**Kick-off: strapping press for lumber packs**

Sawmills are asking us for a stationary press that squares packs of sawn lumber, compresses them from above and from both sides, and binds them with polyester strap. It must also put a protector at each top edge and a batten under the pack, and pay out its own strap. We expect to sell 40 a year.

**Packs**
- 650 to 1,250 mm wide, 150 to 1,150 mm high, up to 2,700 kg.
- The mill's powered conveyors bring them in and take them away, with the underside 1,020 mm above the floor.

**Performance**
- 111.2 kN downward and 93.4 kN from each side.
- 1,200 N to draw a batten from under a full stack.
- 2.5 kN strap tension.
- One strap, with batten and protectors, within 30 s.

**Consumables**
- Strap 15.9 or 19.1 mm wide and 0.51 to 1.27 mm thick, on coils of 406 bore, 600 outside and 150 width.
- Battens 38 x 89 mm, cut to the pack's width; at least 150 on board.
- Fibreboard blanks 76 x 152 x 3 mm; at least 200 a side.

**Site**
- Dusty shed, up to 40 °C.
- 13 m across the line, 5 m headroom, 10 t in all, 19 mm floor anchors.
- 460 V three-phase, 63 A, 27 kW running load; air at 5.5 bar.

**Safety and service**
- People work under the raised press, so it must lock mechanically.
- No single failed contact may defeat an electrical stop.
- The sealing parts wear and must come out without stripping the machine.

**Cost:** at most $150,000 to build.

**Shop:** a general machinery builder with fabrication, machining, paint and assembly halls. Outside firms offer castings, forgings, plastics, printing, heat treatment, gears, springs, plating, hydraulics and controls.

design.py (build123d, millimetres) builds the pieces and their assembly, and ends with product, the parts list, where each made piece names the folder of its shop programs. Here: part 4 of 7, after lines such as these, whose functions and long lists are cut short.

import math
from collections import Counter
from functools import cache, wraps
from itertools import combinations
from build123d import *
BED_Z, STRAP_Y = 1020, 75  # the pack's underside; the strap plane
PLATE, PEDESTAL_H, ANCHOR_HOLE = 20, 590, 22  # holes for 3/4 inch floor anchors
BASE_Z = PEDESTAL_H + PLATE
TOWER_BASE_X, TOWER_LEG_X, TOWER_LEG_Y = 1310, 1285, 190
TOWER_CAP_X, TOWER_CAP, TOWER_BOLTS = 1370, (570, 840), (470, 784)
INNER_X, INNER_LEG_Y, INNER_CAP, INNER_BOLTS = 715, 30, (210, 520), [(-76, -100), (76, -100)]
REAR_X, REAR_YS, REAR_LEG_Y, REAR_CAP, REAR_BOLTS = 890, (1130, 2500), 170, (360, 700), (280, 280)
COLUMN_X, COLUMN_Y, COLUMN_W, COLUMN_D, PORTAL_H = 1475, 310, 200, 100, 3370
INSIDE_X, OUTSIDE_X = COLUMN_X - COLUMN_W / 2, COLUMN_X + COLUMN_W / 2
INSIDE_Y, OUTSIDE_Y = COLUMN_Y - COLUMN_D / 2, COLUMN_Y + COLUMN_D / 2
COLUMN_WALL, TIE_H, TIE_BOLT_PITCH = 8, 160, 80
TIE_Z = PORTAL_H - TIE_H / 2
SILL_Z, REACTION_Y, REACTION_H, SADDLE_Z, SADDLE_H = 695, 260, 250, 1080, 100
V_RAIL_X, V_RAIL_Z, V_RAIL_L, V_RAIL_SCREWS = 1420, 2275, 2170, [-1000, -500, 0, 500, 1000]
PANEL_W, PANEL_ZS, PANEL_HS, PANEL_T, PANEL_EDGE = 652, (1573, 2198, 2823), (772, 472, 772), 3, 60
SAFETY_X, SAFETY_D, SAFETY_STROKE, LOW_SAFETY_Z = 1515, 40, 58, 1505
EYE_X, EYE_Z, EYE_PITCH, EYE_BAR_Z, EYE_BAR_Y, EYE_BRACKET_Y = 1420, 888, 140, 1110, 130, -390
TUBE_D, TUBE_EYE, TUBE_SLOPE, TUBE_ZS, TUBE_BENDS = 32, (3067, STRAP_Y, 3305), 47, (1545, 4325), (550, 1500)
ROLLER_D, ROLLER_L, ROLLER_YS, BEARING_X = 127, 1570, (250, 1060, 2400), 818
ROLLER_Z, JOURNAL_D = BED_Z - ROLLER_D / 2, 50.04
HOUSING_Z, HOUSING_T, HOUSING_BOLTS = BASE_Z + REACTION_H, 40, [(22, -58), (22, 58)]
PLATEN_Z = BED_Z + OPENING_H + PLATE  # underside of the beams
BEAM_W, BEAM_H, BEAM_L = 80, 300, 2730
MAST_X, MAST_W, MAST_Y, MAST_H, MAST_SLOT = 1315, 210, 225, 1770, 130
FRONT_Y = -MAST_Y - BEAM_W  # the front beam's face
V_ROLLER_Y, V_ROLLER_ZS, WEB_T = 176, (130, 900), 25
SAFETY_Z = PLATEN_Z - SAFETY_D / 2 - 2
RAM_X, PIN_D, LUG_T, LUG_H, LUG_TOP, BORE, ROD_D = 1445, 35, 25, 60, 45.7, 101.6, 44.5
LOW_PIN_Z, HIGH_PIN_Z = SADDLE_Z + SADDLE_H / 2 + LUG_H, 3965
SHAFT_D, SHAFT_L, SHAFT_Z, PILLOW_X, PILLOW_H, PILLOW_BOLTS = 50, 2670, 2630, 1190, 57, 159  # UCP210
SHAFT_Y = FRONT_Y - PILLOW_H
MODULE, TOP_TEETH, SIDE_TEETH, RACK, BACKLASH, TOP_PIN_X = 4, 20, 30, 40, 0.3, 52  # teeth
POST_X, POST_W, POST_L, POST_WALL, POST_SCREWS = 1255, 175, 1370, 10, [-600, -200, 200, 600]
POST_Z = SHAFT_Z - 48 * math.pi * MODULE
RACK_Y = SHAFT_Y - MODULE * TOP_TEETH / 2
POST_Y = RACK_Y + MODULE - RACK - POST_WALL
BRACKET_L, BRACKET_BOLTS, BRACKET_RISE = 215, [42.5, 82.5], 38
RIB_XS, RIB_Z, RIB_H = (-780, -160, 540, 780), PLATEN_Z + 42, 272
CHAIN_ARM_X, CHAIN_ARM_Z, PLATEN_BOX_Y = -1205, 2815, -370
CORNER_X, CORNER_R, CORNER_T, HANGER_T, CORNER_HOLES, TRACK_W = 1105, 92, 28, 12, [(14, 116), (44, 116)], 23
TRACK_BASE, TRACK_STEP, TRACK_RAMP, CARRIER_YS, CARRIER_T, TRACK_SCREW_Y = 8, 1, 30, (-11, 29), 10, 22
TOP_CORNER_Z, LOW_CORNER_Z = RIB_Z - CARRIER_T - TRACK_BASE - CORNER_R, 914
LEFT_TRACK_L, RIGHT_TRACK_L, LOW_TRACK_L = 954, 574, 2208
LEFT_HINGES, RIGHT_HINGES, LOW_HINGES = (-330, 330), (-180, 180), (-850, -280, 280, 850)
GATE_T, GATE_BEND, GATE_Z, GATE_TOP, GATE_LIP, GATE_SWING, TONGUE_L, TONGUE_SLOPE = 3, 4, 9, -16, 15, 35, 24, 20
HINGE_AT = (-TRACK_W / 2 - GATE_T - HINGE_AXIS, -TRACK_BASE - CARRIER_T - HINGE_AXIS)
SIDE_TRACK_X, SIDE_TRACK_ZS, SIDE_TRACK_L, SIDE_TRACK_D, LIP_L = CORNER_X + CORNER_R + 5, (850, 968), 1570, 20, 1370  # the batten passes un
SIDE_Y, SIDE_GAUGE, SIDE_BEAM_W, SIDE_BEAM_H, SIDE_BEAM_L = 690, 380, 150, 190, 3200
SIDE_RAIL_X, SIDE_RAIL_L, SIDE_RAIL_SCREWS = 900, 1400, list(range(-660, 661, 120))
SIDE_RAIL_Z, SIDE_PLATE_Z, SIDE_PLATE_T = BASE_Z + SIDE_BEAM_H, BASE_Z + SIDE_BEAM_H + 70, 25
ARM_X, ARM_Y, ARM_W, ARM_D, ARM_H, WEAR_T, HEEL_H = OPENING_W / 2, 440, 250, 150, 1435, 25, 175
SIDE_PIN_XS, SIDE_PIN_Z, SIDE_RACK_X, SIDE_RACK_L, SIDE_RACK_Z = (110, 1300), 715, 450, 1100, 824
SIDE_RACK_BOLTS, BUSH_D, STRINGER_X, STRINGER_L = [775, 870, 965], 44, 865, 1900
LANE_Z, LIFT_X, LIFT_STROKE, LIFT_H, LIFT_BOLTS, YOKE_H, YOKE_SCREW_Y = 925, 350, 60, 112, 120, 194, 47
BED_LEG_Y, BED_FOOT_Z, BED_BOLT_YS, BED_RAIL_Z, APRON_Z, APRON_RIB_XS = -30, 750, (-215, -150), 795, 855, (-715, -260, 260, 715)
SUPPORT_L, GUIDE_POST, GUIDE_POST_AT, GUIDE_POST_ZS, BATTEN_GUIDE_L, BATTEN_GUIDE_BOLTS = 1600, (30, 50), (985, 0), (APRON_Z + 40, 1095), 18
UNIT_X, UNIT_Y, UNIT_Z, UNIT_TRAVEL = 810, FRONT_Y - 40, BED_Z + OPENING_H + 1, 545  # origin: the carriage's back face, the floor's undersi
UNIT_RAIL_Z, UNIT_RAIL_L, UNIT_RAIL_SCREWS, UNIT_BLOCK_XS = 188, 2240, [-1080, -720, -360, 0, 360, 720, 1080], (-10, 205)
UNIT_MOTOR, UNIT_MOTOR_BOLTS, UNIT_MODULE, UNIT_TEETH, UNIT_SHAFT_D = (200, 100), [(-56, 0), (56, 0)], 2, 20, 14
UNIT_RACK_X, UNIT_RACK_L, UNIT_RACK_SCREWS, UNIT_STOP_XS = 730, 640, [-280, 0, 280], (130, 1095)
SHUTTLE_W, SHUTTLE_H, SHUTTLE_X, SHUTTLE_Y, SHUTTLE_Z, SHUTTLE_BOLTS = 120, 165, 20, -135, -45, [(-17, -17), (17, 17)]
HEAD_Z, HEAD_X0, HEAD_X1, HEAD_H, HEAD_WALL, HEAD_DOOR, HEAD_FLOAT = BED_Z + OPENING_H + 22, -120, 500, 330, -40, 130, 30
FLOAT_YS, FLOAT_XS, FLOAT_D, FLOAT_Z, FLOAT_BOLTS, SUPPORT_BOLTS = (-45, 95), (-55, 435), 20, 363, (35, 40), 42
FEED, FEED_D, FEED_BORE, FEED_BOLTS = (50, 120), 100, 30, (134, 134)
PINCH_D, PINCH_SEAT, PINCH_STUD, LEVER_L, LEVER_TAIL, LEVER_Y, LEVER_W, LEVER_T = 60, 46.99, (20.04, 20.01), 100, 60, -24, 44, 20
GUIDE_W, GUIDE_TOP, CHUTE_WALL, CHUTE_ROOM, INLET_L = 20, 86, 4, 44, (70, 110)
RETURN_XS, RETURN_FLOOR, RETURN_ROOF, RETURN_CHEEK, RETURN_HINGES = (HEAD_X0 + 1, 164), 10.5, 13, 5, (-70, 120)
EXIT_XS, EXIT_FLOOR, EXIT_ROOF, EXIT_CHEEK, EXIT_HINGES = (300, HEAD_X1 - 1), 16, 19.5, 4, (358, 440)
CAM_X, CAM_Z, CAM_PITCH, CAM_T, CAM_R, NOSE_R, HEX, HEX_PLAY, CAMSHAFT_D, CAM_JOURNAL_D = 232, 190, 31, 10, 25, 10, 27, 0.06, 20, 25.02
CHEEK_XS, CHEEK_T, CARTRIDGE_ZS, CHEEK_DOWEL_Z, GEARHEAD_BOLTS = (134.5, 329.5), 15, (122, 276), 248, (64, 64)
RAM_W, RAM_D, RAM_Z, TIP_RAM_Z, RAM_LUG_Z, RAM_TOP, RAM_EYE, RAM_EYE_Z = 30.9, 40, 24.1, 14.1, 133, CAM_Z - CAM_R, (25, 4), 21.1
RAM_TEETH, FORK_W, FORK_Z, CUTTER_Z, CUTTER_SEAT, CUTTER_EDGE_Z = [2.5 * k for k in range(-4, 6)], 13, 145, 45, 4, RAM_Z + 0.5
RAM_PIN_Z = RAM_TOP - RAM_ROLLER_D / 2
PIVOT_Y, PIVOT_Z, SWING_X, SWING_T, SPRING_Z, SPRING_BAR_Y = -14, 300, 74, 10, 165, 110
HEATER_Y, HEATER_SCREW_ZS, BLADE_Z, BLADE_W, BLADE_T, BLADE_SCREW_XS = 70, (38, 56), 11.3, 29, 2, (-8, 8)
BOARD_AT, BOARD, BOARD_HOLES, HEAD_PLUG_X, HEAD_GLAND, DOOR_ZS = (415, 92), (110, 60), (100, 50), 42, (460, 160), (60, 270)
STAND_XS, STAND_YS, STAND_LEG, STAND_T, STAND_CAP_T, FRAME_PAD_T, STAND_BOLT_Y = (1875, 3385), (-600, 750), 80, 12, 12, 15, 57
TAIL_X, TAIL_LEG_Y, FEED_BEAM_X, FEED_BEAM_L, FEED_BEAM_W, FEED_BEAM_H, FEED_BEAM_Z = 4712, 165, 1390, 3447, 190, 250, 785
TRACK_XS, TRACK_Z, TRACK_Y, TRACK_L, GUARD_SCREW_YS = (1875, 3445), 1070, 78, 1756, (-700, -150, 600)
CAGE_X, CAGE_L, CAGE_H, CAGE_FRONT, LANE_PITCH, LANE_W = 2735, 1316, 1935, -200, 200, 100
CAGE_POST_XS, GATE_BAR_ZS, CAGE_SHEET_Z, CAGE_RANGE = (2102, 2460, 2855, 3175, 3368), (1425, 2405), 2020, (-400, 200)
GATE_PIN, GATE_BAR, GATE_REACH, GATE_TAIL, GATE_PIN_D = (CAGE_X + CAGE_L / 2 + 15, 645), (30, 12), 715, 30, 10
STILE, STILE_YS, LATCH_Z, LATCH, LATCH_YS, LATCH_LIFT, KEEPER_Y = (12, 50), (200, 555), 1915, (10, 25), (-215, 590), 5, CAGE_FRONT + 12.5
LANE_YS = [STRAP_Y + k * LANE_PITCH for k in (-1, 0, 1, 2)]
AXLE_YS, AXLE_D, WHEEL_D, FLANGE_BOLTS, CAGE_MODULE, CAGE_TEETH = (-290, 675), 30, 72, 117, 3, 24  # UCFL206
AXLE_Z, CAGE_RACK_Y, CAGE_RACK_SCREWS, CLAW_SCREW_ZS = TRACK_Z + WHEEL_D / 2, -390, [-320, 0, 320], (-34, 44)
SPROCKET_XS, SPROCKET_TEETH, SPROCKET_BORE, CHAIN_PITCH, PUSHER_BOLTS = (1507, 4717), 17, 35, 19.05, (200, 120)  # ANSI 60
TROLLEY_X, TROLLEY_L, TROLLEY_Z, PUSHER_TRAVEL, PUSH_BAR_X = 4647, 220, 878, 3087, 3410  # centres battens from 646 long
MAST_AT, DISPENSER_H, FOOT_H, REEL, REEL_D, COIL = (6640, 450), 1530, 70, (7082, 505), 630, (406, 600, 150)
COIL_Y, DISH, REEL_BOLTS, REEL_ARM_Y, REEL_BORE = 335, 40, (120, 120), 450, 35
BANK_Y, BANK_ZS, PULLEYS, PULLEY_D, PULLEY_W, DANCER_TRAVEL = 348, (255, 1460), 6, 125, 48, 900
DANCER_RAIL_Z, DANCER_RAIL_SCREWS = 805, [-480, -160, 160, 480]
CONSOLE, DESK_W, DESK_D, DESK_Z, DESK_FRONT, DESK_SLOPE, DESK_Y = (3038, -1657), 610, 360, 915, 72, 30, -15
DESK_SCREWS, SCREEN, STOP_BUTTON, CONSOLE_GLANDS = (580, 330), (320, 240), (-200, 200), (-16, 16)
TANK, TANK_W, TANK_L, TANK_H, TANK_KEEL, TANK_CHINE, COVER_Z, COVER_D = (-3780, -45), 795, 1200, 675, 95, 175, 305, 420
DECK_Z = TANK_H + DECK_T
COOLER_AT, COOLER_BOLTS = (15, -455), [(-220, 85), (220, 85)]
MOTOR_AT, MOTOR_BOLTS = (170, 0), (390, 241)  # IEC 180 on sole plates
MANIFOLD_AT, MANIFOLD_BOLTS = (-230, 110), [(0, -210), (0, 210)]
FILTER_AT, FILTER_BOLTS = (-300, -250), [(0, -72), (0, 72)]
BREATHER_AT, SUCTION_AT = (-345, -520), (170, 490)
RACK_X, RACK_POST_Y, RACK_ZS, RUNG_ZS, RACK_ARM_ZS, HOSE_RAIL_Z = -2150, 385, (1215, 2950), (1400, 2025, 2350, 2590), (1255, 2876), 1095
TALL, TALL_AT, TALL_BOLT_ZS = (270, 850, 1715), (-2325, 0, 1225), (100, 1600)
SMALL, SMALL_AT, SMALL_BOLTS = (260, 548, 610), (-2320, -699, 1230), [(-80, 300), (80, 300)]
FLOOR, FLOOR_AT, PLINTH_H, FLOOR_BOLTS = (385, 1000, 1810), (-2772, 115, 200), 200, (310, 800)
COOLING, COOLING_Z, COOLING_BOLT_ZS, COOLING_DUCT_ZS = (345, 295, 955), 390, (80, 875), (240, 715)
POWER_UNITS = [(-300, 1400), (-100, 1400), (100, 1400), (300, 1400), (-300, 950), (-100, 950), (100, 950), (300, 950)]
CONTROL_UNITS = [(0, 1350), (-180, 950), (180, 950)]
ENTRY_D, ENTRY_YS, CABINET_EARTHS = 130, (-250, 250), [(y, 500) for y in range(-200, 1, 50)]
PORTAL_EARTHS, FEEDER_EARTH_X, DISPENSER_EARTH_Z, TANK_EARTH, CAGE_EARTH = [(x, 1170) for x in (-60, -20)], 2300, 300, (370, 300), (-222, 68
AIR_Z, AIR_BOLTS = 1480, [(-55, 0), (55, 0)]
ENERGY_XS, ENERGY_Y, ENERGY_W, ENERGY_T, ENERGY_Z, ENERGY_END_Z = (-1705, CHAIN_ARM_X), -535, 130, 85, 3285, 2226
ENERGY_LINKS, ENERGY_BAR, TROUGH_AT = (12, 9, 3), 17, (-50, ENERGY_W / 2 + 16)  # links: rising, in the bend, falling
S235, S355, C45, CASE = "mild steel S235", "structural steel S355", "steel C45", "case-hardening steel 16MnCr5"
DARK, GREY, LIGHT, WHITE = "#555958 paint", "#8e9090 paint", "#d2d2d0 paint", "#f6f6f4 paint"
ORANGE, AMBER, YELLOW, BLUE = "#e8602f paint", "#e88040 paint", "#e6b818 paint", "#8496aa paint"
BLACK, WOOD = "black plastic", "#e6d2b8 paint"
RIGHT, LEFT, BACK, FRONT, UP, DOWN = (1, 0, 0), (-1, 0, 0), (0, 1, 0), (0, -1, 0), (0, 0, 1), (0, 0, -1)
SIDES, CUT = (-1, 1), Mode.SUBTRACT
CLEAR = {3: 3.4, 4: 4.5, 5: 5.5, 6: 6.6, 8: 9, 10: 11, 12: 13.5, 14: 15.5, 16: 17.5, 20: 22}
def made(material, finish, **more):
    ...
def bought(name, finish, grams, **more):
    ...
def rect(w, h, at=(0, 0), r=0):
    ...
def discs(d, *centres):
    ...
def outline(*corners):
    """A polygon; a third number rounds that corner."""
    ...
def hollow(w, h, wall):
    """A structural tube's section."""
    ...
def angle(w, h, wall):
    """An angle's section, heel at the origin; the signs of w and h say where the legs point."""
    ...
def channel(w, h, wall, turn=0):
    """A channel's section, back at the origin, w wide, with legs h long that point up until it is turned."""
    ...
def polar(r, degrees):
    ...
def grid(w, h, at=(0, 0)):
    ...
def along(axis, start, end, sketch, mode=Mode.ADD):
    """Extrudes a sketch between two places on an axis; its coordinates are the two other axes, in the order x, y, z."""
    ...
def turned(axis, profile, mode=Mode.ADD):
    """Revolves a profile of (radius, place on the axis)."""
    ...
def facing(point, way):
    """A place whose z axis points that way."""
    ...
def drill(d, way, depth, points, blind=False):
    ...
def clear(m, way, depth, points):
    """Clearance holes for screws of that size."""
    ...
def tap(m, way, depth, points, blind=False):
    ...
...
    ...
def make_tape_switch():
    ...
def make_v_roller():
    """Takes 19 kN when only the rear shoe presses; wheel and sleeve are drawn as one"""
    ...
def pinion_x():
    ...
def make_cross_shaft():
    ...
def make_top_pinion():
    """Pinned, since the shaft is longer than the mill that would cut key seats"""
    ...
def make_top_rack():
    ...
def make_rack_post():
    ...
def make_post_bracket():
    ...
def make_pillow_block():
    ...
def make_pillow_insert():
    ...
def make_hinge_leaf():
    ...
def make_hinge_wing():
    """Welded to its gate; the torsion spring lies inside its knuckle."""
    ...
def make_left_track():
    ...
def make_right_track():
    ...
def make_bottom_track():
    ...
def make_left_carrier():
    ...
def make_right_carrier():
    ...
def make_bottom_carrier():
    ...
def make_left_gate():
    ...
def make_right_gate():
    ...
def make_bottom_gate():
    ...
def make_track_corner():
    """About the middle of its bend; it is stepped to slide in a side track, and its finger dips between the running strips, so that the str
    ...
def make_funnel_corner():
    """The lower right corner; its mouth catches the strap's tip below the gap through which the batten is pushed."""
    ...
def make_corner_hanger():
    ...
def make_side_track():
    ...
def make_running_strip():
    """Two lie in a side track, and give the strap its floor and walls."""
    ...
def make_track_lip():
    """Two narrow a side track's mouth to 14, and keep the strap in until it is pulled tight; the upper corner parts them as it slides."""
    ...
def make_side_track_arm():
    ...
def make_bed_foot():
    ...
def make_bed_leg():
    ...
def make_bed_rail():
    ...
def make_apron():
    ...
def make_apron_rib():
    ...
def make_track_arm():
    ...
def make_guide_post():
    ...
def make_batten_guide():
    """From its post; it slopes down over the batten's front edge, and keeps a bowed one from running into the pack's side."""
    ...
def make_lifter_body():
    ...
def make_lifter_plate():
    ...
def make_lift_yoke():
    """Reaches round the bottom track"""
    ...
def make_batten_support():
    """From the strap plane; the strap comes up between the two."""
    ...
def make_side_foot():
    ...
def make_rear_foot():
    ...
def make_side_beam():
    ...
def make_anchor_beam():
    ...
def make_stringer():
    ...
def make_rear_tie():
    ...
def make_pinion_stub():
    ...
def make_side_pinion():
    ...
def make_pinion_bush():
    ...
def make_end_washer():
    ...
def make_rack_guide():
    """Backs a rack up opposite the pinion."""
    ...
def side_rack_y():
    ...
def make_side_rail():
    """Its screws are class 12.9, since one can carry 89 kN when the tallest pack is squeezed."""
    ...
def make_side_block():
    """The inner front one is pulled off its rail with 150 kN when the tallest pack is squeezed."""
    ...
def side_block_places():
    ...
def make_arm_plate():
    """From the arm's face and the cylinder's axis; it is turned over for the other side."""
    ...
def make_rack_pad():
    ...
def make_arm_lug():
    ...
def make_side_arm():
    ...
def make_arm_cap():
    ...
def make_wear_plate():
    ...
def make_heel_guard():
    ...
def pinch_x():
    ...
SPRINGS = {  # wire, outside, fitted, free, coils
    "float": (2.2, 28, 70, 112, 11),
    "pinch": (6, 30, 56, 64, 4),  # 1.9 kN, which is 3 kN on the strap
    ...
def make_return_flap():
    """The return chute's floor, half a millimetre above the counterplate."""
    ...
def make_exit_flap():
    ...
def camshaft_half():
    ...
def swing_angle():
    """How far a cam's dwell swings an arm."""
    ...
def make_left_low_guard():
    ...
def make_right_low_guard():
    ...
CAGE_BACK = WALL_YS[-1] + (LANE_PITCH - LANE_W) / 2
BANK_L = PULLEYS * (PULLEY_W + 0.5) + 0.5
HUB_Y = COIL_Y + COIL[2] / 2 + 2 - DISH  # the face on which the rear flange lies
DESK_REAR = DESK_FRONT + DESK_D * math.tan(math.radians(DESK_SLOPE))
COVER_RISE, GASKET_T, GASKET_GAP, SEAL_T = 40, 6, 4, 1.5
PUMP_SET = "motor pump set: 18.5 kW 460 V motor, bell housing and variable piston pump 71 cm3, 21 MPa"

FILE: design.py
@bought(PUMP_SET, "#4d6f74 paint", 150000)
def make_pump_motor():
    with BuildPart() as part:
        turned("Y", [(0, -270), (178, -270, 40), (178, -150), (160, -150), (160, 200), (175, 200), (175, 220), (0, 220)])
        along("Y", -150, 190, discs(22, *[polar(164, a) for a in range(-45, 226, 15)]))
        along("Z", 150, 270, rect(180, 180, r=12))
        along("Z", -180, -167, rect(MOTOR_BOLTS[0] + 40, MOTOR_BOLTS[1] + 50, r=10))
        along("Z", -167, -120, rect(200, 280))
        clear(12, DOWN, 13, xy(-167, grid(*MOTOR_BOLTS)))
    return part.part


@bought(PUMP_SET, DARK, 45000)
def make_pump():
    with BuildPart() as part:
        turned("Y", [(0, 220), (175, 220), (175, 240), (100, 370), (0, 370)])
        along("Y", 370, 560, rect(170, 190, r=30))
        along("Z", 95, 150, rect(60, 120, (0, 480), 8))
        along("Z", -620, -95, discs(50, (0, SUCTION_AT[1] - MOTOR_AT[1])))
        along("Z", -180, -170, discs(90, (0, SUCTION_AT[1] - MOTOR_AT[1])))  # the suction pipe's seal on the deck
    return part.part


@bought("valve manifold 150 l/min: relief valve 15 MPa, reducing valve 8.5 MPa for the platen, gauge, pressure transducer, two closed-centre directional valves and two dump valves side by side, 24 V", GREY, 53000)
def make_manifold():
    with BuildPart() as part:
        along("Z", 0, 12, rect(150, 470, r=8))
        along("Z", 12, 340, rect(150, 380, r=6))
        for y in (-138, -46, 46, 138):
            along("Z", 340, 480, rect(110, 72, (0, y), 6))
            along("X", -130, 130, discs(62, (y, 440)))
        along("Y", -215, -190, discs(80, (0, 270)))
        clear(12, DOWN, 12, xy(12, MANIFOLD_BOLTS))
    return part.part


@bought("return filter 10 micron, 150 l/min, with clogging indicator", DARK, 7000)
def make_return_filter():
    with BuildPart() as part:
        turned("Z", [(0, -300), (25, -300), (25, 0), (90, 0), (90, 12), (52, 12), (52, 470, 20), (32, 470), (32, 637, 16), (0, 637)])
        clear(12, DOWN, 12, xy(12, FILTER_BOLTS))
    return part.part


# ---------------------------------------------------------------- cabinets and energy chain
@made(S235, DARK)
def make_rack_upright():
    with BuildPart() as part:
        along("Z", *RACK_ZS, hollow(80, 80, 8))
        tap(8, RIGHT, 8, [(-40, 0, TALL_AT[2] + z) for z in TALL_BOLT_ZS])
    return part.part


@made(S235, DARK)
def make_rack_rung():
    with BuildPart() as part:
        along("Y", 40 - RACK_POST_Y, RACK_POST_Y - 40, hollow(40, 40, 3))
        drill(6, UP, 3, [(0, 0, -20)])  # vent
    return part.part


@made(S235, DARK)
def make_rack_arm():
    with BuildPart() as part:
        along("X", 0, -COLUMN_X - RACK_X - 40, hollow(50, 70, 5))
    return part.part


@made(S235, DARK)
def make_hose_rail():
    with BuildPart() as part:
        along("X", -420, 0, hollow(50, 70, 5))
    return part.part


@made(S235, DARK)
def make_trough_stub():
    with BuildPart() as part:
        along("Y", ENERGY_Y + TROUGH_AT[1], -OUTSIDE_Y - 50, hollow(50, 50, 4))
    return part.part


@made(S235, DARK)
def make_chain_shelf():
    """The energy chain's fixed end stands on it; the cables come up through it."""
    with BuildPart() as part:
        along("Z", -6, 0, rect(94, 144, (53, -78)))
        along("Z", -6, 0, rect(56, 104, (-TROUGH_AT[0], -TROUGH_AT[1]), 10), CUT)
    return part.part


@made(S235, DARK)
def make_chain_trough():
    with BuildPart() as part:
        along("Z", 0, 1770, angle(100, -150, 6))
    return part.part


def door_screws(size):
    return grid(size[1] - 24, size[2] - 200, (0, size[2] / 2))

def enclosure(size, units):
    """Open toward -x, with a mounting plate on its back wall; units are the places of what is screwed to it."""
    depth, width, height = size
    along("Z", 0, height, rect(depth - 20, width, (10, 0), 4))
    along("Z", 2, height - 2, rect(depth - 30, width - 4, (13, 0)), CUT)
    along("X", -depth / 2, 0, rect(width - 50, height - 50, (0, height / 2)), CUT)
    along("X", depth / 2 - 10, depth / 2 - 2, rect(width - 140, height - 300, (0, height / 2)))
    tap(6, RIGHT, 8, yz(20 - depth / 2, door_screws(size)))
    tap(5, RIGHT, 10, [(depth / 2 - 10, y, z + s * 140) for y, z in units for s in SIDES])
    tap(6, RIGHT, 8, yz(depth / 2 - 10, CABINET_EARTHS))


def door(size, handles=()):
    depth, width, height = size
    with BuildPart() as part:
        along("X", -depth / 2, 20 - depth / 2, rect(width - 4, height - 4, (0, height / 2), 4))
        along("X", 2 - depth / 2, 20 - depth / 2, rect(width - 50, height - 50, (0, height / 2)), CUT)
        clear(6, RIGHT, 20, yz(-depth / 2, door_screws(size)))
        drill(11, RIGHT, 4, yz(-depth / 2, door_screws(size)))
        for at in handles:
            along("X", -depth / 2, 2 - depth / 2, discs(66, at), CUT)
    return part.part


@bought("wall enclosure 850 x 1715 x 270, IP55, with mounting plate", LIGHT, 68000)
def make_control_cabinet():
    with BuildPart() as part:
        enclosure(TALL, CONTROL_UNITS)
        clear(8, LEFT, 2, [(TALL[0] / 2, s * RACK_POST_Y, z) for s in SIDES for z in TALL_BOLT_ZS])
        clear(8, BACK, 2, [(SMALL_AT[0] - TALL_AT[0] + x + 20, -TALL[1] / 2, SMALL_AT[2] - TALL_AT[2] + z) for x, z in SMALL_BOLTS])
        drill(ENTRY_D, UP, 2, [(40, y, 0) for y in ENTRY_YS])  # cable entries
    return part.part


@bought("enclosure door 850 x 1715", LIGHT, 22000)
def make_control_door():
    return door(TALL)


@bought("junction enclosure 548 x 610 x 260, IP55, with terminals", LIGHT, 22000)
def make_junction_box():
    depth, width, height = SMALL
    with BuildPart() as part:
        along("Z", 0, height, rect(depth, width, r=5))
        along("Z", 2, height - 2, rect(depth - 4, width - 14, (0, -5)), CUT)
        along("X", 18 - depth / 2, 20 - depth / 2, rect(width + 2, 2, (0, height)), CUT)
        tap(8, FRONT, 12, [(x + 20, width / 2, z) for x, z in SMALL_BOLTS])
    return part.part


@bought("floor enclosure 1000 x 1810 x 385, IP55, with mounting plate", LIGHT, 95000)
def make_power_cabinet():
    with BuildPart() as part:
        enclosure(FLOOR, POWER_UNITS)
        clear(8, UP, 2, xy(0, plinth_bolts()))
        clear(8, BACK, 2, [(x, -FLOOR[1] / 2, COOLING_Z - PLINTH_H + z) for x, z in cooling_bolts()])
        for z in COOLING_DUCT_ZS:  # air to and from the air conditioner
            along("Y", -FLOOR[1] / 2, 2 - FLOOR[1] / 2, rect(180, 220, (10, COOLING_Z - PLINTH_H + z), 10), CUT)
        drill(ENTRY_D, UP, 2, [(30, y, 0) for y in ENTRY_YS])  # cable entries
    return part.part


@bought("enclosure door 1000 x 1810", LIGHT, 28000)
def make_power_door():
    return door(FLOOR, POWER_UNITS[:1])


def plinth_bolts():
    return grid(FLOOR_BOLTS[0] - 30, FLOOR_BOLTS[1])


def cooling_bolts():
    return [(10 + s * 120, z) for s in SIDES for z in COOLING_BOLT_ZS]


@made(S235, LIGHT)
def make_plinth():
    with BuildPart() as part:
        along("Y", -FLOOR[1] / 2, FLOOR[1] / 2, channel(PLINTH_H, 75, 8, 90))
        tap(8, DOWN, 8, [(x - FLOOR[0] / 2, y, PLINTH_H / 2) for x, y in plinth_bolts() if x > 0])
        drill(14, UP, 8, [(-45, s * 460, -PLINTH_H / 2) for s in SIDES])  # for floor anchors
    return part.part


COOLING_UNIT = "enclosure air conditioner 1.5 kW, 460 V"


def grille(end):
    """The upper or lower half of the hourglass on the air conditioner's front."""
    w, _, h = COOLING
    return outline((-w / 2 + 18, h / 2 + end * 420), (w / 2 - 18, h / 2 + end * 420), (85, h / 2 + end * 145, 40), (-85, h / 2 + end * 145, 40))


@bought(COOLING_UNIT, "#e2e2e0 paint", 42000)
def make_air_conditioner():
    w, depth, h = COOLING
    with BuildPart() as part:
        along("Y", -depth, 0, rect(w, h, (10, h / 2), 8))
        for end in SIDES:
            along("Y", -depth, 8 - depth, Pos(10, 0) * grille(end), CUT)
        tap(8, FRONT, 14, xz(0, cooling_bolts()), blind=True)
    return part.part


@bought(COOLING_UNIT, "#6c6e6e plastic", 300)
def make_grille():
    with BuildPart() as part:
        along("Y", 2, 8, Pos(0, -COOLING[2] / 2) * grille(1))
        with Locations(*[(0, 2, 165 + 20 * k) for k in range(13)]):
            Box(COOLING[0], 6, 8, mode=CUT)
    return part.part


@bought("snap-in brush grommet for a 130 hole in 2 mm sheet", BLACK, 60, material="rubber EPDM")
def make_grommet():
    r = ENTRY_D / 2
    with BuildPart() as part:
        turned("Z", [(r - 6, -5), (r - 1, -5), (r + 0.8, -1), (r + 0.8, 0), (r, 0), (r, 2), (r + 6, 2), (r + 6, 6), (r - 6, 6)])
    return part.part


@bought("air unit: lockout valve, filter, regulator 5.5 bar and a 5/2 valve 24 V", GREY, 2400)
def make_air_unit():
    """The valve works the batten lift"""
    with BuildPart() as part:
        along("Y", 0, 4, rect(140, 100, r=6))
        along("Y", 4, 74, rect(80, 180, r=8))
        clear(6, FRONT, 4, xz(4, AIR_BOLTS))
    return part.part


def panel_unit(width, depth, handle=0):
    """Something screwed to a mounting plate by a lug above and below; a handle reaches that far, through the door"""
    with BuildPart() as part:
        along("X", -4, 0, rect(width, 300, r=4))
        along("X", -depth, -4, rect(width, 250, r=4))
        with Locations(*[(-depth, 0, z) for z in (-100, 100)]):
            Box(20, width - 16, 16, mode=CUT)  # terminals
        clear(5, RIGHT, 4, [(-4, 0, s * 140) for s in SIDES])
        if handle:
            turned("X", [(0, -depth), (6, -depth), (6, 6 - handle), (32, 6 - handle), (32, -handle - 10), (0, -handle - 10)])
            along("X", -handle - 36, -handle - 10, rect(16, 60, r=6))
    return part.part


@bought("lockable main breaker 63 A with earth terminal, branch fuses, pump starter 18.5 kW and two safety contactors", BLACK, 6000)
def make_starter():
    return panel_unit(180, 160, FLOOR[0] - 10)


@bought("servo amplifier 460 V 60 A peak, with safe torque off", BLACK, 4500)
def make_servo_amplifier():
    return panel_unit(110, 230)


@bought("frequency inverter 460 V 2.2 kW, with safe torque off and brake output", BLACK, 1600)
def make_inverter():
    return panel_unit(75, 170)


@bought("programmable controller 24 V with 64 inputs, 32 outputs and thermocouple input", BLACK, 3000)
def make_controller():
    return panel_unit(420, 130)


@bought("safety relay 24 V, two channels", YELLOW, 400)
def make_safety_relay():
    return panel_unit(45, 115)


@bought("power supply 24 V 20 A with fused outputs", "aluminium", 1500)
def make_power_supply():
    return panel_unit(85, 130)


# ---------------------------------------------------------------- placing
def turn(side):
    """As modelled on the right, turned half round on the left."""
    return Rot(Z=90 - 90 * side)


def flip(side):
    """As modelled on the right, turned over on the left."""
    return Rot(Y=90 - 90 * side)


def pair(x, y, z, pose=turn):
    return [Pos(s * x, y, z) * pose(s) for s in SIDES]


def unturned(side):
    return Location()


def within(outer, inner):
    return [a * b for a in outer for b in inner]


def seats(part, m, places, far=False, sunk=0):
    """Where screws of that size stand in the clearance holes of a piece's copies: at the mouth, sunk into it, or at the far end."""
    found = [(Vector(h["at"]), Vector(h["way"]), h["depth"]) for h in part.holes if h["kind"] == "drill" and h["d"] == CLEAR[m]]
    return within(places, [facing(at + way * depth, way) if far else facing(at + way * sunk, -way) for at, way, depth in found])


def set_in(part, m, places, radius):
    """Where set screws stand whose top is that far from the shaft's axis."""
    found = [(Vector(h["at"]), Vector(h["way"])) for h in part.holes if h["kind"] == "tap" and h["d"] == m]
    return within(places, [facing(at - way * (radius + at.dot(way)), -way) for at, way in found])


if __name__ == "__main__":
    TO_BACK, TO_FRONT, TO_RIGHT, OVER, ACROSS = Rot(X=-90), Rot(X=90), Rot(Y=90), Rot(X=180), Rot(Z=90)  # where z points; x turned into y

    # portal
    towers, inners = pair(TOWER_CAP_X, 0, PEDESTAL_H), pair(INNER_X, 0, PEDESTAL_H, unturned)
    rears = [at for y in REAR_YS for at in pair(REAR_X, y, 0, unturned)]
    side_feet, rear_feet = (pair(REAR_X, y, PEDESTAL_H, unturned) for y in REAR_YS)
    corners = [(s, e) for s in SIDES for e in SIDES]
    long_panels = [at for z in PANEL_ZS[::2] for at in pair(OUTSIDE_X, 0, z)]
    short_panels = pair(OUTSIDE_X, 0, PANEL_ZS[1])
    v_rails = [Pos(s * V_RAIL_X, e * INSIDE_Y, V_RAIL_Z) * turn(-e) for s, e in corners]
    eye_bars, eyes = pair(INSIDE_X - 3, 0, EYE_BAR_Z, lambda s: flip(-s)), pair(EYE_X, -OUTSIDE_Y, EYE_Z, unturned)
    rollers = [Pos(0, y, ROLLER_Z) for y in ROLLER_YS]
    housings = within(rollers, pair(BEARING_X, 0, 0))
    low_pins, high_pins = (pair(RAM_X, 0, z, unturned) for z in (LOW_PIN_Z, HIGH_PIN_Z))
    brackets = [Pos(s * (POST_X + BRACKET_L / 2), -OUTSIDE_Y, POST_Z + e * POST_L / 2) * flip(e) for s, e in corners]
    posts = pair(POST_X + POST_W / 2, POST_Y, POST_Z, flip)

    # platen
    masts = [Pos(s * MAST_X, e * (MAST_Y - PLATE / 2), PLATEN_Z) * turn(s) for s, e in corners]
    pillows, top_pinions = pair(PILLOW_X, SHAFT_Y, SHAFT_Z), pair(pinion_x(), SHAFT_Y, SHAFT_Z)
    platen_box = Pos(CHAIN_ARM_X, PLATEN_BOX_Y, CHAIN_ARM_Z + 35)
    left_track = Pos((LEFT_TRACK_L - LOW_TRACK_L) / 2, STRAP_Y, TOP_CORNER_Z + CORNER_R) * flip(-1)
    right_track = Pos((LOW_TRACK_L - RIGHT_TRACK_L) / 2, STRAP_Y, TOP_CORNER_Z + CORNER_R) * flip(-1)
    top_corners = pair(CORNER_X, STRAP_Y, TOP_CORNER_Z)
    unit_rail = Pos(0, FRONT_Y, UNIT_Z + UNIT_RAIL_Z) * TO_FRONT
    unit_racks = pair(UNIT_RACK_X, FRONT_Y - 10, unit_rack_z())

    # bed
    low_track, low_corners = Pos(0, STRAP_Y, LOW_CORNER_Z - CORNER_R), within(pair(CORNER_X, STRAP_Y, LOW_CORNER_Z), [OVER])
    side_tracks = [Pos(s * SIDE_TRACK_X, STRAP_Y, z + SIDE_TRACK_L / 2) * turn(s) for s, z in zip(SIDES, SIDE_TRACK_ZS)]
    guide_post = Pos(*GUIDE_POST_AT, 0)
    bed_feet, apron = pair(INNER_X, 0, BED_FOOT_Z, unturned), Pos(0, BED_LEG_Y + 35, APRON_Z)
    lift_seat, lifters = Pos(0, STRAP_Y, PEDESTAL_H), pair(LIFT_X, STRAP_Y, BASE_Z, unturned)
    yokes = within(lifters, [Pos(0, 0, LIFT_H)])
    supports = [Pos(0, STRAP_Y, BASE_Z + LIFT_H + YOKE_H) * turn(s) for s in SIDES]

    # side compression
    side_rails = [Pos(s * SIDE_RAIL_X, SIDE_Y + e * SIDE_GAUGE / 2, SIDE_RAIL_Z) for s, e in corners]
    side_blocks = [Pos(s * (ARM_X + x), SIDE_Y + y, SIDE_RAIL_Z) for s in SIDES for x, y in side_block_places()]
    side_middle, arm_foot = Pos(0, SIDE_Y, SIDE_RACK_Z), SIDE_PLATE_Z + SIDE_PLATE_T
    inner_pins, outer_pins = (pair(x, SIDE_Y, SIDE_PIN_Z, lambda s: turn(s) * TO_RIGHT) for x in SIDE_PIN_XS)
    arms = pair(ARM_X + WEAR_T + ARM_W / 2, ARM_Y, arm_foot)
    heels = pair(ARM_X + WEAR_T + ARM_W, ARM_Y, arm_foot + HEEL_H / 2)
    heel_guards = within(heels, [Pos(0, 0, HEEL_H / 2)])
    rack_lines = [Pos(s * x, SIDE_Y + s * side_rack_y(), 0) for s in SIDES for x in SIDE_RACK_BOLTS]

    # edge protector units
    units = pair(UNIT_X, UNIT_Y, UNIT_Z, unturned)
    in_units = lambda x, y, z, pose=unturned: [unit * Pos(s * x, y, z) * pose(s) for s, unit in zip(SIDES, units)]
    unit_motors, unit_pinions = in_units(UNIT_MOTOR[0], -12, UNIT_MOTOR[1]), within(in_units(UNIT_MOTOR[0], 38, UNIT_MOTOR[1]), [turn(-1)])
    shuttles = in_units(0, SHUTTLE_Y + 6, SHUTTLE_Z)
    blank_pushers = within(shuttles, [Pos(0, -109, 0)])

    # head
    head = Pos(0, STRAP_Y, HEAD_Z)
    head_plate, head_door = head * Pos(0, HEAD_WALL, 0), head * Pos(0, HEAD_DOOR, 0)
    rod_supports = [Pos(x, STRAP_Y + y, HEAD_Z + FLOAT_Z) for x in RIB_XS[1:3] for y in FLOAT_YS]
    feed_wheel, feed_servo = head * Pos(FEED[0], 0, FEED[1]), head * Pos(FEED[0], HEAD_WALL - 15, FEED[1])
    pinch = head * Pos(pinch_x(), 0, FEED[1])
    lever_pivot = pinch * Pos(0, HEAD_WALL, LEVER_L) * TO_BACK
    lever_tail = pinch * facing((-LEVER_W / 2, LEVER_Y, -LEVER_TAIL), LEFT)
    pinch_spring_ends = [lever_tail, lever_tail * Pos(0, 0, SPRINGS["pinch"][2]) * OVER]
    rams = [head * Pos(CAM_X + k * CAM_PITCH, 0, 0) for k in (-1, 0, 1)]
    ram_cover, ram_rollers = rams[1] * Pos(0, RAM_D / 2, 0), within(rams, [Pos(0, 0, RAM_PIN_Z)])
    cutter = rams[1] * Plane((0.1 - RAM_W / 2, 0, CUTTER_EDGE_Z), x_dir=BACK, z_dir=RIGHT).location
    camshaft, swing_shaft = head * Pos(CAM_X, 0, CAM_Z), head * Pos(CAM_X, PIVOT_Y, PIVOT_Z)
    cams = [camshaft * Pos(k * CAM_PITCH, 0, 0) for k in range(-2, 3)]
    cam_bearing = camshaft * Pos(-camshaft_half() - 15, 0, 0) * TO_RIGHT
    cheeks, sealer = [head * Pos(x, 0, 0) for x in CHEEK_XS], head * Pos(CHEEK_XS[1] + CHEEK_T / 2, 0, CAM_Z)
    heater_bracket = swing_shaft * Rot(X=swing_angle()) * Pos(0, -PIVOT_Y, -PIVOT_Z)  # swung out, as it rests between straps
    swing_arms = [heater_bracket * Pos(-SWING_X, 0, 0), rams[1] * Pos(SWING_X, 0, 0)]
    swing_springs = within(swing_arms, [Pos(0, 58, SPRING_Z) * TO_BACK])
    heater = heater_bracket * Pos(0, HEATER_Y, BLADE_Z + BLADE_T)
    board = head * Pos(BOARD_AT[0], HEAD_WALL + 10, BOARD_AT[1]) * TO_BACK
    board_holes = [board * Pos(x, y, 0) for x, y in grid(*BOARD_HOLES)]

    # strap gates; each one's place, and where its hinges stand along it
    flap = lambda ends, floor, cheek, hinges: (head * Pos(sum(ends) / 2, (GUIDE_W - TRACK_W) / 2 + cheek - GATE_T, floor + GATE_Z) * OVER, [x - sum(ends) / 2 for x in hinges])
    gates = {
        "left gate": (left_track, LEFT_HINGES),
        "right gate": (right_track, RIGHT_HINGES),
        "bottom gate": (low_track, LOW_HINGES),
        "return flap": flap(RETURN_XS, RETURN_FLOOR, RETURN_CHEEK, RETURN_HINGES),
        "exit flap": flap(EXIT_XS, EXIT_FLOOR, EXIT_CHEEK, EXIT_HINGES),
    }
    hinges = [(name, at * Pos(x, *HINGE_AT)) for name, (at, xs) in gates.items() for x in xs]
    track_leaves = [at * flip(-1) for name, at in hinges if name.endswith("gate")]
    flap_leaves = [at * TO_FRONT * turn(-1) for name, at in hinges if name.endswith("flap")]

    # feeder
    frame_corners = [Pos(x, y, 0) for x in STAND_XS for y in STAND_YS]
    stand_legs = frame_corners + [Pos(TAIL_X, STRAP_Y + s * TAIL_LEG_Y, 0) for s in SIDES]
    stand_caps = within(stand_legs, [Pos(0, 0, PEDESTAL_H - STAND_CAP_T)])
    frame, sill_z = Pos(sum(STAND_XS) / 2, STRAP_Y, 0), FEED_BEAM_Z - FEED_BEAM_H / 2 - 25
    beam_top, beam_pan = FEED_BEAM_Z + FEED_BEAM_H / 2, Pos(FEED_BEAM_X, STRAP_Y, FEED_BEAM_Z - FEED_BEAM_H / 2 + 8)
    channels = [Pos(FEED_BEAM_X, STRAP_Y + s * FEED_BEAM_W / 2, FEED_BEAM_Z) for s in SIDES]
    guards = [Pos(x + s * 25, 0, TRACK_Z - 25) for s, x in zip(SIDES, TRACK_XS)]
    cage_rack = Pos(TRACK_XS[0] + 40, CAGE_RACK_Y, TRACK_Z)
    idler, sprocket_at = (Pos(x, STRAP_Y, FEED_BEAM_Z) for x in SPROCKET_XS)
    pusher_motor, trolley = sprocket_at * Pos(0, -FEED_BEAM_W / 2, 0), Pos(TROLLEY_X, STRAP_Y, TROLLEY_Z)
    cage, cage_ends, cage_middle = Pos(CAGE_X, 0, 0), [Pos(CAGE_X + s * CAGE_L / 2, 0, 0) for s in SIDES], (CAGE_FRONT + CAGE_BACK) / 2
    *flanges, cage_motor = [Pos(CAGE_X + s * CAGE_L / 2, y, AXLE_Z) * turn(-s) for y in reversed(AXLE_YS) for s in SIDES]
    wheels = [Pos(x, y, AXLE_Z) * turn(s) for y in AXLE_YS for s, x in zip(SIDES, TRACK_XS)]
    claws = [at * Pos(s * 12, LANE_YS[3], TRACK_Z - 25) * turn(s) for s, at in zip(SIDES, cage_ends)]
    batten_stops = [cage_ends[1] * Pos(19, STRAP_Y + s * 47, beam_top) for s in SIDES]  # the returning pusher would drag the lowest batten out
    cage_pinion = Pos(TRACK_XS[0] + 41, AXLE_YS[0], AXLE_Z)
    gate_bars = [Pos(*GATE_PIN, z) for z in GATE_BAR_ZS]
    stiles = [cage_ends[1] * Pos(STILE[0] + 1, y, LATCH_Z) for y in STILE_YS]

    guard_screws = seats(make_heel_guard(), 8, heel_guards)
    for part, places in ((make_long_panel(), long_panels), (make_short_panel(), short_panels), (make_left_low_guard(), guards[:1]), (make_right_low_guard(), guards[1:])):
        guard_screws += seats(part, 8, places, far=True)

    # dispenser
    mast = Pos(*MAST_AT, 0)
    mast_face = Pos(MAST_AT[0], MAST_AT[1] - 50, 0)
    banks = [Pos(MAST_AT[0], BANK_Y, z) for z in BANK_ZS]
    shaft_ends = [side_middle * Pos(0, 0, RACK + 0.5)] + within(banks, [Pos(0, -BANK_L - 8, 0) * TO_FRONT])
    pulley_ys = [-8.5 - PULLEY_W / 2 - k * (PULLEY_W + 0.5) for k in range(PULLEYS)]
    upright = Plane((0, 0, 0), x_dir=UP, z_dir=FRONT).location
    dancer_rail, dancer_switch = mast_face * Pos(0, 0, DANCER_RAIL_Z) * upright, mast_face * Pos(-50, 0, BANK_ZS[0]) * TO_FRONT
    reel = Pos(REEL[0], 0, REEL[1])
    track_seats = seats(make_bottom_track(), 6, [low_track]) + seats(make_left_track(), 6, [left_track]) + seats(make_right_track(), 6, [right_track])
    reel_motor, rear_flange, front_flange = reel * Pos(0, REEL_ARM_Y + PLATE, 0), reel * Pos(0, HUB_Y - 2, 0), reel * Pos(0, 2 * COIL_Y - HUB_Y + 2, 0)

    # console, power unit and cabinets
    console = Pos(*CONSOLE, 0)
    desk = console * Pos(0, DESK_Y, DESK_Z)
    desk_top = desk * Pos(0, 0, (DESK_FRONT + DESK_REAR) / 2) * Rot(X=DESK_SLOPE)
    stop_button = desk * Pos(STOP_BUTTON[0], DESK_D / 2, STOP_BUTTON[1]) * TO_BACK
    tank = Pos(*TANK, 0)
    tank_faces = [tank * turn(s) * Pos(0, TANK_L / 2, COVER_Z) for s in SIDES]
    covers = within(tank_faces, [Pos(0, COVER_RISE + GASKET_GAP + 3, 0) * TO_FRONT])
    cooler, pump, manifold, oil_filter, breather = (tank * Pos(*at, DECK_Z) for at in (COOLER_AT, MOTOR_AT, MANIFOLD_AT, FILTER_AT, BREATHER_AT))
    pump *= Pos(0, 0, 180)
    tall, floor = Pos(TALL_AT), Pos(FLOOR_AT)
    cooling = Pos(FLOOR_AT[0], FLOOR_AT[1] - FLOOR[1] / 2, COOLING_Z)
    power_units = [floor * Pos(FLOOR[0] / 2 - 10, y, z) for y, z in POWER_UNITS]
    control_units = [tall * Pos(TALL[0] / 2 - 10, y, z) for y, z in CONTROL_UNITS]
    entries = [at * Pos(x, y, 0) for at, x in ((tall, 40), (floor, 30)) for y in ENTRY_YS]
    column_back = Pos(-COLUMN_X, OUTSIDE_Y, 0)
    air_unit = column_back * Pos(0, 0, AIR_Z)
    earths = [at * facing((size[0] / 2 - 10, y, z), LEFT) for at, size, count in ((floor, FLOOR, 5), (tall, TALL, 1)) for y, z in CABINET_EARTHS[:count]]
    earths += [column_back * Pos(x, 0, z) * TO_BACK for x, z in PORTAL_EARTHS]
    earths += [Pos(FEEDER_EARTH_X, STRAP_Y + FEED_BEAM_W / 2, FEED_BEAM_Z) * TO_BACK, mast * Pos(0, 50, DISPENSER_EARTH_Z) * TO_BACK, tank * Pos(*TANK_EARTH, DECK_Z)]
    earths += [cage_ends[1] * facing((0, CAGE_EARTH[0], AXLE_Z + CAGE_EARTH[1]), LEFT)]
    glands = [head_plate * Pos(HEAD_GLAND[0], -15, HEAD_GLAND[1]) * TO_FRONT] + [console * Pos(x, 80, PLATE + 40) * TO_BACK for x in CONSOLE_GLANDS]
    trough = Pos(ENERGY_XS[0] + TROUGH_AT[0], ENERGY_Y + TROUGH_AT[1], 0)
    chain_ends = [Pos(x, ENERGY_Y, z) for x, z in zip(ENERGY_XS, (ENERGY_END_Z, CHAIN_ARM_Z + 35))]

    assembly = Compound(children=[
        *[at * make_tower_base() for at in pair(TOWER_BASE_X, 0, 0)],  # Tower base
        *[Pos(s * TOWER_LEG_X, e * TOWER_LEG_Y, PLATE) * make_tower_leg() for s, e in corners],  # Tower leg
        *[at * make_tower_cap() for at in pair(TOWER_CAP_X, 0, PEDESTAL_H - PLATE)],  # Tower cap
        *[at * make_inner_base() for at in pair(INNER_X, 0, 0)],  # Inner base
        *[at * make_inner_leg() for at in pair(INNER_X, INNER_LEG_Y, PLATE, unturned)],  # Inner leg
        *[at * Pos(0, 0, -PLATE) * make_inner_cap() for at in inners],  # Inner cap
        *[at * make_rear_base() for at in rears],  # Rear base
        *[at * Pos(0, s * REAR_LEG_Y, PLATE) * make_rear_leg() for at in rears for s in SIDES],  # Rear leg
        *[at * Pos(0, 0, PEDESTAL_H - PLATE) * make_rear_cap() for at in rears],  # Rear cap
        *[at * make_tower_foot() for at in towers],  # Tower foot
        *[at * make_inner_foot() for at in inners],  # Inner foot
        Pos(-COLUMN_X, -COLUMN_Y, BASE_Z) * make_left_front_column(),  # Left front column-1
        Pos(COLUMN_X, -COLUMN_Y, BASE_Z) * make_right_front_column(),  # Right front column-1
        Pos(-COLUMN_X, COLUMN_Y, BASE_Z) * make_left_rear_column(),  # Left rear column-1
        Pos(COLUMN_X, COLUMN_Y, BASE_Z) * make_right_rear_column(),  # Right rear column-1
        *[Pos(s * COLUMN_X, e * COLUMN_Y, PORTAL_H) * make_column_cap() for s, e in corners],  # Column cap
        Pos(0, -COLUMN_Y, SILL_Z) * make_sill(),  # Sill-1
        Pos(0, REACTION_Y, BASE_Z + REACTION_H / 2) * make_reaction_beam(),  # Reaction beam-1
        *[at * make_base_tie() for at in pair(INNER_X, 0, (BASE_Z + BED_FOOT_Z) / 2, unturned)],  # Base tie
        lift_seat * make_lift_seat(),  # Lift seat-1
        *[at * make_tower_web() for at in pair(INSIDE_X, 0, BASE_Z)],  # Tower web
        *[at * make_knee() for at in pair(INSIDE_X, COLUMN_Y, HOUSING_Z)],  # Knee
        *[at * make_saddle() for at in pair(COLUMN_X, 0, SADDLE_Z)],  # Saddle
        *[at * Pos(0, 0, -LUG_H) * make_frame_lug() for at in low_pins + inner_pins],  # Frame lug
        *[at * make_tower_head() for at in pair(OUTSIDE_X - 20, 0, TIE_Z)],  # Tower head
        Pos(OUTSIDE_X, STRAP_Y + 55, TIE_Z) * make_tube_arm(),  # Tube arm-1
        Pos(TUBE_EYE) * Rot(Y=TUBE_SLOPE) * make_tube_eye(),  # Tube eye-1
        *[at * Pos(0, 0, -SIDE_TRACK_L / 2) * make_side_track() for at in side_tracks],  # Side track
        *[at * Rot(X=90 - 90 * s) * make_running_strip() for at in side_tracks for s in SIDES],  # Running strip
        *[at * Rot(X=90 - 90 * s) * make_track_lip() for at in pair(SIDE_TRACK_X - SIDE_TRACK_D, STRAP_Y, SIDE_TRACK_ZS[1] + LIP_L / 2) for s in SIDES],  # Track lip
        *[at * make_side_track_arm() for at in pair(SIDE_TRACK_X, STRAP_Y, SADDLE_Z - 12)],  # Side track arm
        *[Pos(RACK_X + 40, s * RACK_POST_Y, z) * make_rack_arm() for s in SIDES for z in RACK_ARM_ZS],  # Rack arm
        *[Pos(RACK_X, s * RACK_POST_Y, 0) * make_rack_upright() for s in SIDES],  # Rack upright
        *[Pos(RACK_X, 0, z) * make_rack_rung() for z in RUNG_ZS],  # Rack rung
        Pos(-COLUMN_X, -RACK_POST_Y, HOSE_RAIL_Z) * make_hose_rail(),  # Hose rail-1
        *[Pos(ENERGY_XS[0], 0, z) * make_trough_stub() for z in RACK_ARM_ZS],  # Trough stub
        trough * Pos(0, 0, RACK_ZS[0] + 5) * make_chain_trough(),  # Chain trough-1
        trough * Pos(0, 0, ENERGY_END_Z) * make_chain_shelf(),  # Chain shelf-1
        *[at * make_side_foot() for at in side_feet],  # Side foot
        *[at * make_rear_foot() for at in rear_feet],  # Rear foot
        *[at * screw("Pedestal bolt", "ISO4017 M20x40") for part, places in ((make_tower_foot(), towers), (make_inner_foot(), inners), (make_rear_foot(), side_feet + rear_feet)) for at in seats(part, 20, places)],  # Pedestal bolt
        *[Pos(0, e * COLUMN_Y, TIE_Z) * make_top_tie() for e in SIDES],  # Top tie
        *[Pos(s * INSIDE_X, e * COLUMN_Y, TIE_Z) * turn(s) * make_tie_end() for s, e in corners],  # Tie end
        *[facing((s * (INSIDE_X + COLUMN_WALL), e * COLUMN_Y, TIE_Z + k * TIE_BOLT_PITCH / 2), (s, 0, 0)) * screw("Tie bolt", "ISO4762 M16x30") for s, e in corners for k in SIDES],  # Tie bolt
        *[at * make_long_panel() for at in long_panels],  # Long panel
        *[at * make_short_panel() for at in short_panels],  # Short panel

        *[at * screw("Guard screw", "ISO7380 M8x12") for at in guard_screws],  # Guard screw
        *[at * make_v_rail() for at in v_rails],  # V rail
        *[at * screw("V rail screw", "ISO4762 M8x20") for at in seats(make_v_rail(), 8, v_rails, sunk=15)],  # Cap screw M8x20
        *[at * make_safety_pin() for at in pair(SAFETY_X, -OUTSIDE_Y - SAFETY_STROKE, SAFETY_Z, unturned)],  # Safety pin
        *[at * make_eye_bar() for at in eye_bars],  # Eye bar
        *[at * make_eye_bracket() for at in pair(INSIDE_X - 9, EYE_BRACKET_Y, EYE_BAR_Z)],  # Eye bracket
        *[at * screw("Eye bar screw", "ISO7380 M8x12") for at in seats(make_eye_bar(), 8, eye_bars, far=True)],  # Guard screw
        *[at * make_photo_eye() for at in eyes],  # Photo eye
        *[at * screw("Photo eye screw", "ISO4762 M6x20") for at in seats(make_photo_eye(), 6, eyes, sunk=30)],  # Cap screw M6x20
        *[at * make_roller() for at in rollers],  # Roller
        *[at * make_roller_journal() for at in within(rollers, pair(ROLLER_L / 2, 0, 0))],  # Roller journal
        *[at * make_roller_inner_ring() for at in housings],  # Roller inner ring
        *[at * make_roller_outer_ring() for at in housings],  # Roller outer ring
        *[at * make_roller_housing() for at in housings],  # Roller housing
        *[at * screw("Housing bolt", "ISO4017 M12x170") for at in seats(make_roller_housing(), 12, housings)],  # Housing bolt
        *[at * make_lift_barrel() for at in pair(RAM_X, 0, LOW_PIN_Z)],  # Lift barrel
        *[at * make_lift_rod() for at in high_pins],  # Lift rod
        *[at * make_side_barrel() for at in inner_pins],  # Side barrel
        *[at * make_side_rod() for at in outer_pins],  # Side rod
        *[at * make_clevis_pin() for at in low_pins + inner_pins + outer_pins + high_pins],  # Clevis pin
        *[at * make_circlip() for at in low_pins + inner_pins + outer_pins + high_pins],  # Circlip
        *[at * make_rack_post() for at in posts],  # Rack post
        *[at * make_post_bracket() for at in brackets],  # Post bracket
        *[facing((s * x, -OUTSIDE_Y - 10, z), FRONT) * screw("Bracket bolt", "ISO4017 M8x20") for s in SIDES for x, z in bracket_bolts()],  # Bolt M8x20
        *[at * make_top_rack() for at in pair(POST_X + POST_WALL, RACK_Y, POST_Z, flip)],  # Top rack
        *[at * screw("Top rack screw", "ISO4017 M12x25") for at in seats(make_rack_post(), 12, posts)],  # Bolt M12x25
        *[at * make_mast_cheek() for at in masts],  # Mast cheek
        *[Pos(s * (MAST_X + PLATE - WEB_T / 2), e * MAST_SLOT / 2, PLATEN_Z) * turn(e) * make_mast_web() for s, e in corners],  # Mast web
        *[at * make_mast_cap() for at in pair(MAST_X + PLATE + 90, 0, HIGH_PIN_Z + LUG_H + 50, unturned)],  # Mast cap
        *[at * Pos(0, 0, LUG_H) * OVER * make_mast_lug() for at in high_pins],  # Mast lug
        Pos(0, FRONT_Y + BEAM_W / 2, PLATEN_Z + BEAM_H / 2) * make_front_beam(),  # Front beam-1
        Pos(0, -FRONT_Y - BEAM_W / 2, PLATEN_Z + BEAM_H / 2) * make_rear_beam(),  # Rear beam-1
        *[Pos(x, 0, RIB_Z) * make_platen_rib() for x in RIB_XS],  # Platen rib
        Pos(0, FRONT_Y + BEAM_W / 2, PLATEN_Z - PLATE) * make_front_shoe(),  # Front shoe-1
        Pos(0, -FRONT_Y - BEAM_W / 2, PLATEN_Z - PLATE) * make_press_shoe(),  # Press shoe-1
        Pos(0, -MAST_Y - 15, PLATEN_Z + BEAM_H) * make_chain_tray(),  # Chain tray-1
        *[at * make_pillow_post() for at in pair(PILLOW_X, FRONT_Y + BEAM_W / 2, PLATEN_Z + BEAM_H, unturned)],  # Pillow post
        *[at * make_pillow_nut() for at in pair(PILLOW_X, FRONT_Y + 10, SHAFT_Z - PILLOW_BOLTS / 2, unturned)],  # Pillow nut
        *[at * make_unit_stop() for x in UNIT_STOP_XS for at in pair(x, FRONT_Y, UNIT_Z + 138, unturned)],  # Unit stop
        Pos(CHAIN_ARM_X, 0, CHAIN_ARM_Z) * make_chain_arm(),  # Chain arm-1
        left_track * make_left_carrier(),  # Left carrier-1
        right_track * make_right_carrier(),  # Right carrier-1
        *[Pos(0, (CORNER_T + HANGER_T) / 2, 0) * at * make_corner_hanger() for at in low_corners + top_corners],  # Corner hanger
        platen_box * make_platen_box(),  # Platen box-1
        *[at * screw("Box screw", "ISO4762 M6x12") for at in seats(make_platen_box(), 6, [platen_box])],  # Cap screw M6x12
        Pos(0, -FRONT_Y, PLATEN_Z + 40) * make_tape_switch(),  # Tape switch-1
        *[at * make_v_roller() for e in SIDES for z in V_ROLLER_ZS for at in pair(MAST_X + PLATE, e * V_ROLLER_Y, PLATEN_Z + z)],  # V roller
        *[at * make_pillow_block() for at in pair(PILLOW_X, SHAFT_Y, SHAFT_Z, unturned)],  # Pillow block
        *[at * screw("Pillow bolt", "ISO4017 M16x50") for at in seats(make_pillow_block(), 16, pair(PILLOW_X, SHAFT_Y, SHAFT_Z, unturned))],  # Pillow bolt
        *[at * make_pillow_insert() for at in pillows],  # Pillow insert
        Pos(0, SHAFT_Y, SHAFT_Z) * make_cross_shaft(),  # Cross shaft-1
        *[at * Pos(TOP_PIN_X, 0, -32.5) * dowel("Pinion pin", 12, 65) for at in top_pinions],  # Pinion pin
        *[at * make_top_pinion() for at in top_pinions],  # Top pinion
        *[at * screw("Cross shaft set screw", "ISO4026 M8x8") for at in set_in(make_pillow_insert(), 8, pillows, SHAFT_D / 2 + 8)],  # Cross shaft set screw
        left_track * make_left_track(),  # Left track-1
        right_track * make_right_track(),  # Right track-1
        *[at * ring("Track washer", "ISO7089 M6", 6.4, 12, 1.6) for at in track_seats],  # Washer M6
        *[at * Pos(0, 0, 1.6) * screw("Track screw", "ISO4762 M6x20") for at in track_seats],  # Cap screw M6x20
        *[at * make_track_corner() for at in low_corners[:1] + top_corners],  # Track corner
        Pos(CORNER_X, STRAP_Y, LOW_CORNER_Z) * make_funnel_corner(),  # Funnel corner-1
        *[Pos(0, -CORNER_T / 2, 0) * Pos((at * Pos(x, 0, z)).position) * TO_FRONT * screw("Corner screw", "ISO4762 M8x40") for at in low_corners + top_corners for x, z in CORNER_HOLES],  # Cap screw M8x40
        left_track * make_left_gate(),  # Left gate-1
        right_track * make_right_gate(),  # Right gate-1
        low_track * make_bottom_gate(),  # Bottom gate-1
        gates["return flap"][0] * make_return_flap(),  # Return flap-1
        gates["exit flap"][0] * make_exit_flap(),  # Exit flap-1
        *[at * make_hinge_leaf() for at in track_leaves + flap_leaves],  # Hinge leaf
        *[at * TO_FRONT * make_hinge_wing() for _, at in hinges],  # Hinge wing
        *[at * screw("Hinge screw", "ISO4762 M5x12") for at in seats(make_hinge_leaf(), 5, track_leaves + flap_leaves)],  # Cap screw M5x12
        guide_post * make_guide_post(),  # Guide post-1
        guide_post * Pos(0, GUIDE_POST[1] / 2, 0) * make_batten_guide(),  # Batten guide-1
        *[at * screw("Batten guide screw", "ISO4762 M8x65") for at in seats(make_guide_post(), 8, [guide_post])],  # Guide screw
        *[at * make_bed_foot() for at in bed_feet],  # Bed foot
        *[at * make_bed_leg() for at in pair(INNER_X, BED_LEG_Y, BED_FOOT_Z + 10)],  # Bed leg
        Pos(0, BED_LEG_Y - 60, BED_RAIL_Z) * make_bed_rail(),  # Bed rail-1
        apron * make_apron(),  # Apron-1
        *[apron * Pos(x, 0, 0) * make_apron_rib() for x in APRON_RIB_XS],  # Apron rib
        *[at * make_track_arm() for at in pair(INNER_X, BED_LEG_Y + 35, LOW_CORNER_Z - CORNER_R - TRACK_BASE - CARRIER_T, unturned)],  # Track arm
        low_track * make_bottom_carrier(),  # Bottom carrier-1
        *[at * screw("Bed bolt", "ISO4017 M12x25") for at in seats(make_bed_foot(), 12, bed_feet)],  # Bolt M12x25
        low_track * make_bottom_track(),  # Bottom track-1
        *[at * make_lifter_body() for at in lifters],  # Lifter body
        *[at * screw("Lifter bolt", "ISO4762 M8x40") for at in seats(make_lift_seat(), 8, [lift_seat])],  # Cap screw M8x40
        *[at * make_lifter_plate() for at in lifters],  # Lifter plate
        *[at * make_lift_yoke() for at in yokes],  # Lift yoke
        *[at * screw("Yoke screw", "ISO4762 M8x20") for at in seats(make_lift_yoke(), 8, yokes, far=True)],  # Cap screw M8x20
        *[at * make_batten_support() for at in supports],  # Batten support
        *[at * screw("Support screw", "ISO10642 M6x16") for at in seats(make_batten_support(), 6, supports)],  # Support screw
        *[Pos(0, SIDE_Y + e * SIDE_GAUGE / 2, BASE_Z + SIDE_BEAM_H / 2) * make_side_beam() for e in SIDES],  # Side beam
        Pos(0, SIDE_Y, BASE_Z + SIDE_BEAM_H / 2) * make_anchor_beam(),  # Anchor beam-1
        *[at * make_stringer() for at in pair(STRINGER_X, SIDE_Y + (SIDE_GAUGE + SIDE_BEAM_W) / 2, BASE_Z + REACTION_H / 2, unturned)],  # Stringer
        Pos(0, REAR_YS[1], BASE_Z + REACTION_H / 2) * make_rear_tie(),  # Rear tie-1
        Pos(0, SIDE_Y, SIDE_RAIL_Z) * make_pinion_stub(),  # Pinion stub-1
        *[Pos(0, SIDE_Y, SIDE_RAIL_Z) * turn(s) * make_rack_guide() for s in SIDES],  # Rack guide
        *[at * make_side_rail() for at in side_rails],  # Side rail
        *[at * screw("Side rail screw", "ISO4762 M14x40") for at in seats(make_side_rail(), 14, side_rails, sunk=20)],  # Side rail screw
        side_middle * make_side_pinion(),  # Side pinion-1
        side_middle * make_pinion_bush(),  # Pinion bush-1
        *[at * make_end_washer() for at in shaft_ends],  # End washer
        *[at * screw("End bolt", "ISO4017 M12x25") for at in seats(make_end_washer(), 12, shaft_ends)],  # Bolt M12x25
        *[at * make_side_block() for at in side_blocks],  # Side block
        *[at * screw("Side block screw", "ISO4762 M12x50") for at in seats(make_side_block(), 12, side_blocks)],  # Cap screw M12x50
        *[at * make_arm_plate() for at in pair(ARM_X, SIDE_Y, SIDE_PLATE_Z + SIDE_PLATE_T / 2, flip)],  # Arm plate
        *[at * make_arm_lug() for at in pair(SIDE_PIN_XS[1], SIDE_Y, SIDE_PIN_Z)],  # Arm lug
        *[at * Pos(0, 0, SIDE_RACK_Z + RACK) * make_rack_pad() for at in rack_lines[1::3]],  # Rack pad
        *[at * make_side_arm() for at in arms],  # Side arm
        *[at * Pos(0, 0, ARM_H) * make_arm_cap() for at in arms],  # Arm cap
        *[at * make_wear_plate() for at in pair(ARM_X, ARM_Y, BED_Z + 10)],  # Wear plate
